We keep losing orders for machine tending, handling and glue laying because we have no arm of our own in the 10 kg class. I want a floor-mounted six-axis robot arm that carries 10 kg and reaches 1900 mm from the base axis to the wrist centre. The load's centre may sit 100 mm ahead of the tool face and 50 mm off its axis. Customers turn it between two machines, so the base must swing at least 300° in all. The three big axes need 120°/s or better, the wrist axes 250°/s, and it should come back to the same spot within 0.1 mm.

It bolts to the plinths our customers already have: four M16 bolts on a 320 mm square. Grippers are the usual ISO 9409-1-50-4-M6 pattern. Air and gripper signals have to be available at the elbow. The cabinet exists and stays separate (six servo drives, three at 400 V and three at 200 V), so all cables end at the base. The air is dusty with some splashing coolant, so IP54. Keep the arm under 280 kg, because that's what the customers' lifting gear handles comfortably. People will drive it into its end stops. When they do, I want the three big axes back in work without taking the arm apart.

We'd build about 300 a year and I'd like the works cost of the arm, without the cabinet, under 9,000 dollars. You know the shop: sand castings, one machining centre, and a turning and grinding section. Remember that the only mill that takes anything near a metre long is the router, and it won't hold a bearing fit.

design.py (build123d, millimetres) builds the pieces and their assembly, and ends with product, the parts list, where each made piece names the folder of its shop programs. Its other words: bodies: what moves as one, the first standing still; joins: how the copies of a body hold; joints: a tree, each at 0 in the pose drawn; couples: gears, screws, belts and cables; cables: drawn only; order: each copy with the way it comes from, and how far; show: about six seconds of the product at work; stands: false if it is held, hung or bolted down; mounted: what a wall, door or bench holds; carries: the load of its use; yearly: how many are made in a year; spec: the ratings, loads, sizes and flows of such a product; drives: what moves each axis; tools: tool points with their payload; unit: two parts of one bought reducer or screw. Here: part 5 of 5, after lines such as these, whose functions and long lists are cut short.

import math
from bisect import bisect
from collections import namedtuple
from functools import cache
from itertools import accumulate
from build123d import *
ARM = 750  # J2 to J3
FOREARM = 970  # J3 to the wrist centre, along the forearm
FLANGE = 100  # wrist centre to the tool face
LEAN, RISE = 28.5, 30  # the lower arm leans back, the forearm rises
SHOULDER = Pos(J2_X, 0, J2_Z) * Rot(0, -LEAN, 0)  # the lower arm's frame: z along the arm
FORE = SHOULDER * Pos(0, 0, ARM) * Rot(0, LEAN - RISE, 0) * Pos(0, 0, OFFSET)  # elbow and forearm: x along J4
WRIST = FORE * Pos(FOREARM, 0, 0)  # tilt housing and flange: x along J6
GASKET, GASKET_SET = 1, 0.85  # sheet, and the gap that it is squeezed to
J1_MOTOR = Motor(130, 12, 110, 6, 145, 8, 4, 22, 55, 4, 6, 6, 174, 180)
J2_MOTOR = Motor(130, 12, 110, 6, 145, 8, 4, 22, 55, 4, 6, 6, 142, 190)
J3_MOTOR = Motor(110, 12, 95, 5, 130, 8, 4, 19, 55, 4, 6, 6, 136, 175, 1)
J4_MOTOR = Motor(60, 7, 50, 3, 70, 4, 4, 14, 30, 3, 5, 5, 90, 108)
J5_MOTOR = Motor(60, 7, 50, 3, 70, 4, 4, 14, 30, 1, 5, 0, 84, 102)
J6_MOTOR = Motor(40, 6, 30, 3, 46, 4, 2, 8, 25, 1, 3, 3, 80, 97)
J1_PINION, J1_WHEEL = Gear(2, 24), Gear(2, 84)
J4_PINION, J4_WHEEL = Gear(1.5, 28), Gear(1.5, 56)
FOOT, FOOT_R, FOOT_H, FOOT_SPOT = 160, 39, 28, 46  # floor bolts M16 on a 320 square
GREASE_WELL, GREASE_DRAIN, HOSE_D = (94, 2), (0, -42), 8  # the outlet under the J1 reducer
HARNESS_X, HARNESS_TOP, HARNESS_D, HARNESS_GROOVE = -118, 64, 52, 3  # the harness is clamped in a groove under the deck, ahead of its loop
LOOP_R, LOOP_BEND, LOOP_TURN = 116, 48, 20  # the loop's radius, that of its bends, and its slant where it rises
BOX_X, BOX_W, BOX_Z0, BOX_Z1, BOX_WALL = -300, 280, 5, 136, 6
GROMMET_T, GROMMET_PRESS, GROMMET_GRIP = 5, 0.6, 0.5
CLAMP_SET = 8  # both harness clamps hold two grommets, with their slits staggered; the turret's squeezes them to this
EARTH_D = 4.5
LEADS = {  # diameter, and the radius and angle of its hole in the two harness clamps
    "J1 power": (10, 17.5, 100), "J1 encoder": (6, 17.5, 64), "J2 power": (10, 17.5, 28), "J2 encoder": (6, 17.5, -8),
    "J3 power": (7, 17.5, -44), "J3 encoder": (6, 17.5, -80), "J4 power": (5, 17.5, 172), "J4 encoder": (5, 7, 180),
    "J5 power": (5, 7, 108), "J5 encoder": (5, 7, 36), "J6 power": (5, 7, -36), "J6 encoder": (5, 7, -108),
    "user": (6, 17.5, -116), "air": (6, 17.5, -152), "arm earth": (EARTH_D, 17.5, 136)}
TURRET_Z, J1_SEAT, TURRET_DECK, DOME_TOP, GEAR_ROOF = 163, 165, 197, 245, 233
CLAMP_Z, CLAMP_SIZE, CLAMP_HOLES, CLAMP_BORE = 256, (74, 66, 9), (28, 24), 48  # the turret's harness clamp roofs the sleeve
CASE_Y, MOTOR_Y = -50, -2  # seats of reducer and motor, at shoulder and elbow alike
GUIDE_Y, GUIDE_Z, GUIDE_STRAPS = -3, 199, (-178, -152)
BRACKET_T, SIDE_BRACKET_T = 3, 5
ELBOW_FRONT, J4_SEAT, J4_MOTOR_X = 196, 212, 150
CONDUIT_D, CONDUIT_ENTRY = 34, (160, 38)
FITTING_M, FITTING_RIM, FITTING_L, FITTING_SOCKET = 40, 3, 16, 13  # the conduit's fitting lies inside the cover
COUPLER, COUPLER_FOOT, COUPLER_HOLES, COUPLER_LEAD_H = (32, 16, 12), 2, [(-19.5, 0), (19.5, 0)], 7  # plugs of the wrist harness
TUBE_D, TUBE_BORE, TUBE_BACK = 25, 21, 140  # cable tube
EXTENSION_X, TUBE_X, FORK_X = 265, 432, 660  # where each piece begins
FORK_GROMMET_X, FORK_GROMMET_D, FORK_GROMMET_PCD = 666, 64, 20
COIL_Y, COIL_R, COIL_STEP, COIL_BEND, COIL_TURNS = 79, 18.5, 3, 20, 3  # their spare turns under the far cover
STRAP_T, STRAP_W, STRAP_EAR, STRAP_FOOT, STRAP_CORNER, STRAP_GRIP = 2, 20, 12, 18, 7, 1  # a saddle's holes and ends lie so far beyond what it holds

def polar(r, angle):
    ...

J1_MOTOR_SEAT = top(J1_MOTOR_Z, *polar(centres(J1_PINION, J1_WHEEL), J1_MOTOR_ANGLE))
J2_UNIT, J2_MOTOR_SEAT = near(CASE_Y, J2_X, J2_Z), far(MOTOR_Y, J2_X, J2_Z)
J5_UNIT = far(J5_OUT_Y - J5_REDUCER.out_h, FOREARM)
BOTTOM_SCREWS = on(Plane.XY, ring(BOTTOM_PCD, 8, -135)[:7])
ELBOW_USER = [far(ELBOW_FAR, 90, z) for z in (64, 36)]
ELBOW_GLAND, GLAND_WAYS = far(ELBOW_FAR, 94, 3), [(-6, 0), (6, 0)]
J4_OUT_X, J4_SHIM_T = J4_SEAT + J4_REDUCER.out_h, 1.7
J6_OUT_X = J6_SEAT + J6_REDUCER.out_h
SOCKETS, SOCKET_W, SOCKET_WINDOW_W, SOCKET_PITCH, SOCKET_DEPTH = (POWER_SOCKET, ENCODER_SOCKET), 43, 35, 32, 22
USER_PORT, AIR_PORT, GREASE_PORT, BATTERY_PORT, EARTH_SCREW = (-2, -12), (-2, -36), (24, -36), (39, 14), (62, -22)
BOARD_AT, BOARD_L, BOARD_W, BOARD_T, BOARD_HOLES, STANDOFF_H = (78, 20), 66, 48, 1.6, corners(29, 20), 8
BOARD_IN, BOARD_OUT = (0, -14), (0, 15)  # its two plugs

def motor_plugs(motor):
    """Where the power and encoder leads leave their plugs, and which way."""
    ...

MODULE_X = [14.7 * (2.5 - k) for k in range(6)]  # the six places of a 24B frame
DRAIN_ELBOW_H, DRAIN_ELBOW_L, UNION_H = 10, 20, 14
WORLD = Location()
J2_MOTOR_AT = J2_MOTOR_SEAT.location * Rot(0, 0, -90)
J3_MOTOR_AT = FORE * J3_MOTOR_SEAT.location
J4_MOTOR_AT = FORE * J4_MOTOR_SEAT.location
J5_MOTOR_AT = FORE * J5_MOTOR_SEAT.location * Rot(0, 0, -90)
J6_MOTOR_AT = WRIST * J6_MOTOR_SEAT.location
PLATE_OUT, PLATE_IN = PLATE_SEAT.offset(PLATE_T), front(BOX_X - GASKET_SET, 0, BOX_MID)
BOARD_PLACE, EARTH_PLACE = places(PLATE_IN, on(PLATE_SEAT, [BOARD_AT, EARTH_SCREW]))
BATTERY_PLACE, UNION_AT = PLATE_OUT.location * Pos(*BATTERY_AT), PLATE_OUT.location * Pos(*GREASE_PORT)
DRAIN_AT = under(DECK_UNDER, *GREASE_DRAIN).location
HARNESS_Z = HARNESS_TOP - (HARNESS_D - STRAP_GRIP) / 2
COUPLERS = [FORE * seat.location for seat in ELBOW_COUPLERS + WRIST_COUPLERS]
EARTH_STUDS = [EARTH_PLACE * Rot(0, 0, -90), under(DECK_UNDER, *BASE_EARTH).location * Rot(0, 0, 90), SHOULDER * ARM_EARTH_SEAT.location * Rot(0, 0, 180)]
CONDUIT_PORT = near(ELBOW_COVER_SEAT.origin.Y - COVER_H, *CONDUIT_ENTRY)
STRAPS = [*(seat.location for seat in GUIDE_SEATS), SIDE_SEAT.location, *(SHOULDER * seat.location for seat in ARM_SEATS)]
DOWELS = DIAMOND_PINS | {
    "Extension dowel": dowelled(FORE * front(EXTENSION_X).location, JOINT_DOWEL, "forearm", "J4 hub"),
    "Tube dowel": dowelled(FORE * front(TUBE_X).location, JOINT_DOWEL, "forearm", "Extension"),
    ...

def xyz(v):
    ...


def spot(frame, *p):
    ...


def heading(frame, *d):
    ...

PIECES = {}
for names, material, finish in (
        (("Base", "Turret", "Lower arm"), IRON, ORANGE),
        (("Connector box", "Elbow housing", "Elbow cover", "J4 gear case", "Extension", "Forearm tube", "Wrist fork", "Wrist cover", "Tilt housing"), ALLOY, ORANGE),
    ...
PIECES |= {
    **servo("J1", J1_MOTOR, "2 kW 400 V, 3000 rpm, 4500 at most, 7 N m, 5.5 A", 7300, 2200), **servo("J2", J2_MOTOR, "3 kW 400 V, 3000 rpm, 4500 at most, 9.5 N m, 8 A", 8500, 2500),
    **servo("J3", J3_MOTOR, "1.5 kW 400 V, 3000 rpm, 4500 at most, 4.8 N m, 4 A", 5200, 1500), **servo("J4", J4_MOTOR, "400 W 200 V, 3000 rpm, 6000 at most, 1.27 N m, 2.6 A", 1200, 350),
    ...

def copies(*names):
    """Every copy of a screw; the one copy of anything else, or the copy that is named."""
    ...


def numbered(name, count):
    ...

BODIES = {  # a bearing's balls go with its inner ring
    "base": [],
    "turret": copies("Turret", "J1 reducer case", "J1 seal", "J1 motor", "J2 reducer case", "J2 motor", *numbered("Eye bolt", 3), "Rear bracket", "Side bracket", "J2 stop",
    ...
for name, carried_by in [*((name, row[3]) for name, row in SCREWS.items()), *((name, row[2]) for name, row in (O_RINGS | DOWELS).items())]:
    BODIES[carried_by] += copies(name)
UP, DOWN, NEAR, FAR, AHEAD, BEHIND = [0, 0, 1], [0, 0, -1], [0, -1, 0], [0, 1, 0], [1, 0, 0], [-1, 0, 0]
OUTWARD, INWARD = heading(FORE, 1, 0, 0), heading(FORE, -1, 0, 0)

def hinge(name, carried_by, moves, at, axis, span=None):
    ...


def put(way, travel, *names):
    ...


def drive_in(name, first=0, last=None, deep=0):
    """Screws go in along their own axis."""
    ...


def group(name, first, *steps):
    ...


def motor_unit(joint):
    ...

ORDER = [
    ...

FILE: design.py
    put(NEAR, 15, "Side bracket"), drive_in("Side bracket screw"), put(NEAR, 55, "Conduit strap-3", "Conduit strap-4", "Conduit strap-5"), drive_in("Side strap screw"), drive_in("Arm strap screw"),
    group("elbow cover", ["Elbow cover"], put(NEAR, 20, "Conduit fitting"), put(FAR, 30, "Conduit nut")),
    put(NEAR, 15, "Elbow plate"), drive_in("Elbow plate screw"), put(NEAR, 10, "Elbow gasket"), put(NEAR, 15, "@elbow cover"), drive_in("Elbow cover screw"),
    put(NEAR, 45, "Wrist gasket-1"), put(NEAR, 45, "Wrist cover-1"), drive_in("Wrist cover screw", 0, 8),
    put(FAR, 20, "Wrist gasket-2"), put(FAR, 20, "Wrist cover-2"), drive_in("Wrist cover screw", 8),
    put(BEHIND, 10, "Box gasket"), put(BEHIND, 15, "Connector box"), drive_in("Box screw"),
    group("connector plate", ["Connector plate"], put(BEHIND, 10, "Power gasket", "Socket gasket"), put(BEHIND, 15, "User socket-1", "Air fitting-1", "Battery socket", "Drain union"), put(BEHIND, 15, "Grease plug-9"),
          put(BEHIND, 35, "Power socket", "Encoder socket"), drive_in("Socket screw"),
          put(AHEAD, 10, *numbered("Standoff", 4)), put(AHEAD, 15, "Battery board"), drive_in("Board screw"), put(AHEAD, 25, "Earth lug-1"), drive_in("Earth screw", 0, 1)),
    put(BEHIND, 10, "Plate gasket"), put(BEHIND, 40, "@connector plate"), drive_in("Connector plate screw"), put(BEHIND, 35, "Encoder battery"), drive_in("Battery screw"),
    put(DOWN, 15, "Bottom gasket"), put(DOWN, 15, *numbered("Spacer", len(BOTTOM_SCREWS))), put(DOWN, 15, "Bottom cover"), drive_in("Bottom cover screw"),
]

# Supply rails; the cabinet is plugged to the sockets of the connector plate:
#   motor power, three phases and earth, from the six servo drives through the power socket, one power lead to each motor:
#     400 V for J1 (5.5 A, 17 A peak), J2 (8 A, 24 A peak) and J3 (4 A, 12 A peak), each on a module of its own with 690 V 40 A contacts;
#     200 V for J4 (2.6 A, 8 A peak), J5 (1.5 A, 4.5 A peak) and J6 (1.1 A, 3.3 A peak), on one module with 250 V 10 A contacts; the earths are on its frame;
#   brakes, 24 V, 4 A in all, from each drive's brake output, through a second 10 A module, on a pair in that motor's power lead; springs close them when it is off;
#   encoders, 5 V, 0.15 A each, and their serial line, from each drive's encoder input; encoder socket, one encoder lead to each motor;
#   encoder back-up, 3.6 V, 0.3 mA, from the battery through its socket and the battery board to the encoder socket, on a pair in each encoder lead;
#   user signals, 24 V, 1.5 A, and air, 6 bar, from the connector plate to the elbow;
#   earth, from the power socket to a stud each on the connector plate, the base and the lower arm; the other links take it from the motors that are bolted to them.
# The cabinet's breakers protect the leads.
# The stop button and the door interlock are on the cabinet: two channels cut the drives' torque and drop the brakes.
# The harness is in three plugged lengths: connector plate to elbow, elbow to wrist, and the J6 motor's tails, which are plugged and tied to it on the bench and led out through the trunnion.
# Power leads part at square black couplers and encoder leads at round blue ones, so that none can be crossed.
# The leads are torsion cable for 360 degrees a metre; those in the forearm take the 195 degrees of J4 at 295 a metre.
def station(carried_by, frame, point, way):
    return carried_by, (frame * Pos(*point)).position, Vector(heading(frame, *way))


def stations(carried_by, frame, *rows):
    return [station(carried_by, frame, row[:3], row[3:]) for row in rows]


def strand(route, across, first=(0, 1, 0)):
    """One lead of a bundle: the route, shifted sideways by across."""
    side, out = Vector(first), []
    for carried_by, point, way in route:
        side = (side - way * side.dot(way)).normalized()
        out.append((carried_by, point + side * across[0] + way.cross(side) * across[1], way))
    return out


def into(carried_by, place, motor, k, run=12):
    """The last stretch of a lead, into its plug."""
    at, out = motor_plugs(motor)[k]
    return [station(carried_by, place, at + out * length, -out) for length in (run, 0)]


def cable(d, finish, *routes):
    return {"d": d, "finish": finish, "through": [[carried_by, xyz(point), xyz(way)] for route in routes for carried_by, point, way in route]}


def from_plate(at, length, across=(0, 0), way=AHEAD):
    """The inner end of a socket or fitting of that length."""
    return [("base", PLATE_OUT.from_local_coords(Vector(at[0] + across[0], at[1] + across[1], -length)), Vector(way))]


def from_socket(k, contact, way=AHEAD):
    return from_plate(SOCKETS[k].at, SOCKET_DEPTH - GASKET_SET, contact, way)


def at_coupler(k, end, sideways=0):
    """A lead at one end of a coupler; it runs along the coupler's -X."""
    return [station("elbow" if k < 2 else "forearm", COUPLERS[k], (end * COUPLER[0] / 2, sideways, COUPLER_LEAD_H), (-1, 0, 0))]


def on_arc(centre, r, angles, sense=1):
    """Stations of the loop in the base, anticlockwise unless sense is -1."""
    return [("base", Vector(*centre, HARNESS_Z) + Vector(*polar(r, angle)), Vector(*polar(sense, angle + 90))) for angle in angles]


def to_lug(carried_by, stud):
    return [station(carried_by, stud, (0, 15, 2.6), (0, -1, 0))]


CONDUIT_H = (CONDUIT_D - STRAP_GRIP) / 2
# Between the clamp in the base and the clamp on the turret 0.96 m of harness lies free, and takes the 170 degrees of J1 at under 180 a metre
TO_CLAMP = stations("base", WORLD, (-200, 0, HARNESS_Z + 4, 1, 0, -0.12), *((HARNESS_X + side * 12, 0, HARNESS_Z, 1, 0, 0) for side in (-1, 1)))
LOOP_END = 135 - LOOP_TURN
SPARE_LOOP = [*on_arc((HARNESS_X + 12, -LOOP_BEND), LOOP_BEND, [15], -1), *on_arc((0, LOOP_BEND - LOOP_R), LOOP_BEND, [195]), *on_arc((0, 0), LOOP_R, [270, 340, 50, LOOP_END]),
              *on_arc(polar(LOOP_R - LOOP_BEND, LOOP_END), LOOP_BEND, [LOOP_END + 67.5, LOOP_END + 135]),
              *(station("base", Rot(0, 0, -LOOP_TURN) * Pos(-LOOP_BEND, 0, HARNESS_Z + LOOP_BEND) * Rot(0, -angle, 0), (0, 0, -LOOP_BEND), (1, 0, 0)) for angle in (45, 90))]
UP_THE_SLEEVE = stations("turret", WORLD, (0, 0, CLAMP_Z - 2, 0, 0, 1), (0, 0, CLAMP_Z + CLAMP_SET + BRACKET_T + 1, 0, 0, 1))
OVER_DOME = stations("turret", WORLD, (-42, GUIDE_Y, 306, -1, 0, 0), (-104, GUIDE_Y, 260, -1, 0, -1.6))
LOWER_CONDUIT = [*(station("turret", strap_at, (x, 0, CONDUIT_H), (-1, 0, 0)) for strap_at, x in ((STRAPS[1], STRAP_W / 2), (STRAPS[0], -8))),
                 *stations("turret", WORLD, (-234, -50, 217, -0.08, -1, -0.08), (-162, -164, 208, 0.8, -0.6, 0.05), (-78, -200, 221, 0.92, -0.12, 0.38)),
                 station("turret", STRAPS[2], (0, 0, CONDUIT_H), (1, 0, 0)),
                 *stations("lower arm", SHOULDER, (-147, -253, -62, 0.8, -0.55, 0.25), (-42, -243, 10, 0.4, 0.68, 0.62)),
                 *(station("lower arm", STRAPS[3], (x, 0, CONDUIT_H), (1, 0, 0)) for x in (-STRAP_W / 2, 22))]
IN_ARM = stations("lower arm", SHOULDER, (-44, -138, 260, 0, 0, 1), (-44, -138, 540, 0, 0, 1))
UPPER_CONDUIT = [*(station("lower arm", STRAPS[4], (x, 0, CONDUIT_H), (1, 0, 0)) for x in (-22, STRAP_W / 2)),
                 *stations("elbow", FORE, (98, -196, -14, 0.55, 0, 0.8)), *(station("elbow", FORE * CONDUIT_PORT.location, (0, 0, z), (0, 0, -1)) for z in (FITTING_RIM, -FITTING_SOCKET))]
INTO_ELBOW = stations("elbow", FORE, (138, -60, 38, -0.6, 0.8, 0))
THROUGH_J4 = stations("elbow", FORE, (120, 37, 32, -1, 0, -0.15), (94, 16, 14, 0, -0.8, -0.6), (118, 0, 0, 1, 0, 0), (TUBE_BACK - 4, 0, 0, 1, 0, 0)) + stations("forearm", FORE, (EXTENSION_X + 10, 0, 0, 1, 0, 0))
POWER, SIGNAL, EARTH = "black rubber", "dark grey rubber", "green plastic"


def lead(name, finish, start, *routes):
    """A lead of the harness: from the connector plate through the base's clamp, round the loop, up through the turret's clamp, and on."""
    d, r, angle = LEADS[name]
    return cable(d, finish, start, strand(TO_CLAMP + SPARE_LOOP, polar(r, angle + LOOP_TURN), DOWN), strand(UP_THE_SLEEVE, polar(r, angle), AHEAD), *routes)


def through_arm(k):
    """Lead k of the ten that go on to the elbow."""
    across = polar(8.2, 45 * k) if k < 8 else (3 - 6 * (k - 8), 0)
    return strand(OVER_DOME + LOWER_CONDUIT + IN_ARM + UPPER_CONDUIT + INTO_ELBOW, across)


def into_fork(angle):
    """One of the four leads that twist in the forearm, up to its hole in the wrist grommet."""
    z, y = polar(FORK_GROMMET_PCD / 2, -angle)
    return strand(THROUGH_J4[::-1], polar(4.5, angle), UP)[::-1] + stations("forearm", FORE, *((x, y, z, 1, 0, 0) for x in (FORK_GROMMET_X - 2, FORK_GROMMET_X + GROMMET_T + 2)))


# Between their couplers and the ties on the motor 0.79 m of the J6 motor's tails lies free, and takes the 125 degrees of J5 at 160 a metre.
# The coil winds and unwinds like a clock spring; it is drawn at rest
def coil():
    """The middle line of both tails: clockwise and inward in half turns, about J5 and about a centre behind it, and then down the trunnion."""
    rows, last, run, leave = [], 2 * COIL_TURNS, math.hypot(COIL_R, COIL_BEND), math.degrees(math.atan2(COIL_BEND, COIL_R))
    for n in range(last, -1, -1):
        angles = (90, 30, -30, -90) if n % 2 else (115, 90) if n == last else (270, 210, 150, 90) if n else (270, 210, 150, 100, leave)
        for angle in angles:
            (x, z), (u, w) = polar(COIL_R + n * COIL_STEP, angle), polar(1, angle - 90)
            rows.append((FOREARM + x - (0 if n % 2 else run), COIL_Y, z, u, 0, w))
    bend = FORE * Pos(rows[-1][0], COIL_Y - COIL_BEND, rows[-1][2]) * Rot(0, 90 - leave, 0)
    return stations("forearm", FORE, *rows) + [station("forearm", bend * Rot(0, 0, -angle), (0, COIL_BEND, 0), (1, 0, 0)) for angle in (45, 90)]


def leaves_socket(joint, k):
    return from_socket(k, (9 * joint - 31.5, 8 * (joint % 2) - 4) if k else (MODULE_X[joint - 1], 0) if joint < 4 else (MODULE_X[4], 9 * (joint - 5)))


CABLES = [cable(CONDUIT_D, "black plastic", LOWER_CONDUIT), cable(CONDUIT_D, "black plastic", UPPER_CONDUIT)]
for k, (kind, finish) in enumerate((("power", POWER), ("encoder", SIGNAL))):
    side = 2 * k - 1
    CABLES += [
        lead(f"J1 {kind}", finish, leaves_socket(1, k), stations("turret", WORLD, (34, 62, 312 + 14 * k, 0.25, 1, 0), (37, 160, 306 + 14 * k, -0.35, 1, 0)), into("turret", J1_MOTOR_SEAT.location, J1_MOTOR, k)),
        lead(f"J2 {kind}", finish, leaves_socket(2, k), stations("turret", WORLD, (4 + 12 * k, 4, 370 - 10 * k, 0.05, 0, 1), (44, 38, 446 - 14 * side, 0.7, 0.4, 0.55 - 0.25 * k)), into("turret", J2_MOTOR_AT, J2_MOTOR, k, 2)),
        lead(f"J3 {kind}", finish, leaves_socket(3, k), through_arm(k), [station("elbow", FORE * ELBOW_GLAND.location, (*GLAND_WAYS[k], z), (0, 0, 1)) for z in (-16, 26)],
             stations("elbow", FORE, (66 - 34 * k, 166, -48, -0.55, 0.1, -0.8)), into("elbow", J3_MOTOR_AT, J3_MOTOR, k, 2)),
        lead(f"J4 {kind}", finish, leaves_socket(4, k), through_arm(2 + k), stations("elbow", FORE, (141, -34 - 3 * side, 2 - 3 * side, 0.1, 0.4, -0.9), (144.5, -14 - 4.5 * side, -23, 0, 0.85, -0.5)),
             into("elbow", J4_MOTOR_AT, J4_MOTOR, k, 70)),
        lead(f"J5 {kind}", finish, leaves_socket(5, k), through_arm(4 + k), at_coupler(k, 1, -4)),
        lead(f"J6 {kind}", finish, leaves_socket(6, k), through_arm(6 + k), at_coupler(k, 1, 4)),
        cable(LEADS[f"J5 {kind}"][0], finish, at_coupler(k, -1, -4), into_fork(135 - 90 * k), stations("forearm", FORE, (752, -12, 4.5 * side, 1, 0, 0)), into("forearm", J5_MOTOR_AT, J5_MOTOR, k, 4)),
        cable(LEADS[f"J6 {kind}"][0], finish, at_coupler(k, -1, 4), into_fork(225 + 90 * k),
              stations("forearm", FORE, (722, 8, 32 * side, 1, 0.3, 0), (758, 52, 9 * side, 0.7, 0.7, 0), (812, 72, 14 + 9 * side, 1, 0, 0.15)), at_coupler(2 + k, 1)),
        cable(LEADS[f"J6 {kind}"][0], finish, at_coupler(2 + k, -1), strand(coil(), (-2.6 * side, 0)),
              stations("tilt housing", WRIST, (0, 41, 2.6 * side, 0, -1, 0), (-5.3, 28.3, 3.6 * side, -1, -1, 0.08 * side)), into("tilt housing", J6_MOTOR_AT, J6_MOTOR, k, 31))]
CABLES += [
    lead("user", SIGNAL, from_plate(USER_PORT, 9), through_arm(8), [station("elbow", FORE * ELBOW_USER[0].location, (0, 0, z), (0, 0, 1)) for z in (-40, -9)]),
    lead("air", "blue plastic", from_plate(AIR_PORT, 8), through_arm(9), [station("elbow", FORE * ELBOW_USER[1].location, (0, 0, z), (0, 0, 1)) for z in (-30, -8)]),
    lead("arm earth", EARTH, from_socket(0, (-50, -10)), strand(OVER_DOME + LOWER_CONDUIT, polar(12, 292.5)), to_lug("lower arm", EARTH_STUDS[2])),
    cable(EARTH_D, EARTH, from_socket(0, (-50, 0)), stations("base", WORLD, (-190, 62, 68, 1, -0.1, -0.1), (HARNESS_X, 60, 72, 1, -0.1, 0.05), (-56, 46, 77, 1, 0, 0.15)), to_lug("base", EARTH_STUDS[1])),
    cable(EARTH_D, EARTH, from_socket(0, (50, -10)), stations("base", WORLD, (BOX_X + 44, -14, 62, 0, -0.3, -1)), to_lug("base", EARTH_STUDS[0])),
    cable(4, SIGNAL, stations("base", BATTERY_PLACE, (-16, -8, 9, -1, 0, 0), (-31, -5, 24, -0.15, 0.35, 0.9), (-33, 16, 42, 0, 1, 0)), from_plate(BATTERY_PORT, -28), from_plate(BATTERY_PORT, -13)),  # two cores
    *(cable(1.6, finish, from_plate(BATTERY_PORT, 8, (0, x)), from_plate(BATTERY_PORT, 26, (0, x)), [station("base", BOARD_PLACE, (BOARD_IN[0] + x, BOARD_IN[1], STANDOFF_H + BOARD_T), (0, 0, -1))])
      for x, finish in ((-1.25, "red plastic"), (1.25, "black plastic"))),
    cable(4, SIGNAL, [station("base", BOARD_PLACE, (*BOARD_OUT, STANDOFF_H + BOARD_T), (0, 0, 1))], stations("base", WORLD, (BOX_X + 58, -20, 72, 0, 1, -0.4)), from_socket(1, (28, 12), BEHIND)),
    # The hose that brings the spent grease of J1 out to the connector plate
    cable(HOSE_D, "white plastic", stations("base", DRAIN_AT, (-DRAIN_ELBOW_L, 0, DRAIN_ELBOW_H, -1, 0, 0)), stations("base", WORLD, (-60, -43, 74, -1, -0.1, 0), (HARNESS_X, -62, 72, -1, 0, -0.05), (-200, -54, 54, -1, 0.25, -0.3)),
          from_plate(GREASE_PORT, 9, way=BEHIND))]

J2_AT, J3_AT = SHOULDER.position, (SHOULDER * Pos(0, 0, ARM)).position
J3_DRAWN = RISE - LEAN
product = {
    "name": "Six-axis industrial robot arm, 10 kg, 1900 mm",
    "yearly": 300,
    "pieces": PIECES,
    "bodies": BODIES,
    # The lip seals and the round dowels are drawn at their nominal diameters; their seats grip them by tolerance
    # Each ball bearing is pressed onto its journal on the bench, by its inner ring and up to a shoulder; its outer ring then slides into its seat
    "joins": [copies(a, b) + ["press"] for a, b in (
        ("Cable sleeve", "Base"), ("Sleeve bush", "Cable sleeve"), ("J2 stop", "Turret"), ("Trunnion liner", "Trunnion"), ("Wrist grommet", "Wrist fork"), ("Motor collar", "Elbow housing"), ("Window plug-1", "Lower arm"), ("Window plug-2", "Lower arm"),
        ("J1 seal", "Turret"), ("J1 bearing inner ring", "J1 reducer input"), ("Cable tube seal", "J4 gear case"), ("J4 seal", "J4 nose"), ("Cable tube", "J4 hub"),
        ("J5 seal", "Tilt housing"), ("J5 bearing inner ring", "Trunnion"), *((name, row[3]) for name, row in DOWELS.items()))]
    + [copies(tie, "J6 motor") + ["tie"] for tie in numbered("Cable tie", 2)],
    "joints": [
        hinge("J1", "base", "turret", (0, 0, J1_SEAT), UP, [-170, 170]),
        hinge("J2", "turret", "lower arm", J2_AT + Vector(0, CASE_Y, 0), FAR, [LEAN - 85, LEAN + 160]),
        hinge("J3", "lower arm", "elbow", J3_AT + Vector(0, CASE_Y, 0), FAR, [J3_DRAWN - 100, J3_DRAWN + 90]),
        hinge("J4", "elbow", "forearm", spot(FORE, J4_OUT_X, 0, 0), OUTWARD, [-195, 195]),
        hinge("J5", "forearm", "tilt housing", WRIST.position, FAR, [-125, 125]),
        hinge("J6", "tilt housing", "flange", spot(WRIST, J6_OUT_X, 0, 0), OUTWARD, [-360, 360]),
        hinge("J1 input", "turret", "J1 input", (0, 0, J1_SEAT), UP),
        hinge("J1 rotor", "turret", "J1 rotor", J1_MOTOR_SEAT.origin, UP),
        hinge("J2 rotor", "turret", "J2 rotor", J2_MOTOR_SEAT.origin, FAR),
        hinge("J3 rotor", "elbow", "J3 rotor", J3_MOTOR_AT.position, FAR),
        hinge("J4 input", "elbow", "J4 input", spot(FORE, J4_SEAT, 0, 0), OUTWARD),
        hinge("J4 rotor", "elbow", "J4 rotor", J4_MOTOR_AT.position, OUTWARD),
        hinge("J5 input", "forearm", "J5 input", (FORE * J5_UNIT.location).position, FAR),
        hinge("J5 rotor", "forearm", "J5 rotor", J5_MOTOR_AT.position, FAR),
        hinge("J6 rotor", "tilt housing", "J6 rotor", J6_MOTOR_AT.position, OUTWARD)],
    "couples": [
        *({"follows": follows, "drive": joint, "ratio": ratio, "between": copies(f"{joint} reducer input", f"{joint} reducer {output}"), "unit": True}
          for joint, follows, ratio, output in (("J1", "J1 input", -36.75, "carrier"), ("J2", "J2 rotor", 145.6, "carrier"), ("J3", "J3 rotor", -121, "carrier"),
                                                ("J4", "J4 input", -50, "output"), ("J5", "J5 input", -80, "output"), ("J6", "J6 rotor", -50, "output"))),
        {"follows": "J1 rotor", "drive": "J1 input", "ratio": -J1_WHEEL.teeth / J1_PINION.teeth, "between": copies("J1 pinion", "J1 wheel")},
        {"follows": "J4 rotor", "drive": "J4 input", "ratio": -J4_WHEEL.teeth / J4_PINION.teeth, "between": copies("J4 pinion", "J4 wheel")},
        {"follows": "J5 rotor", "drive": "J5 input", "between": copies("Motor pulley", "Reducer pulley"), "belt": "Belt-1"}],

    # Each rating is the lower of the reducer's own and motor x ratio x efficiency (0.8 cycloidal, 0.7 strain wave).
    "drives": [{"joint": joint, "by": copies(*motor_unit(joint)), "rated": rated, "peak": peak, "speed": speed, "brake": True}
               for joint, rated, peak, speed in (("J1", 720, 2150, 150), ("J2", 1100, 3060, 140), ("J3", 412, 1029, 160), ("J4", 39, 98, 300), ("J5", 34, 74, 300), ("J6", 11, 33, 500))],
    "tools": [{"on": "Tool flange-1", "at": spot(WRIST, FLANGE, 0, 0), "payload_kg": 10}],
    "carries": [{"on": ["Tool flange-1"], "newtons": 98}],
    "cables": CABLES,
    "order": ORDER,
    "stands": False,
    "mounted": ["Base-1"],
    "show": [
        {"move": {"J1": -55, "J2": 55, "J3": -5, "J5": 65, "J6": 90}, "seconds": 1.6},
        {"move": {"J2": 72, "J3": -2, "J5": 50}, "seconds": 0.6},
        {"move": {"J2": 40, "J3": -10, "J5": 85}, "seconds": 0.8},
        {"move": {"J1": 115, "J2": 60, "J3": 20, "J4": 90, "J5": -60, "J6": -270}, "seconds": 2},
        {"move": {"J1": 0, "J2": 0, "J3": 0, "J4": 0, "J5": 0, "J6": 0}, "seconds": 1.6}],
    "spec": {"grams": 220000, "ip": 54, "mates": [["Tool flange-1", "PCD 50"], ["Base-1", f"holes {2 * FOOT}"]]},
}
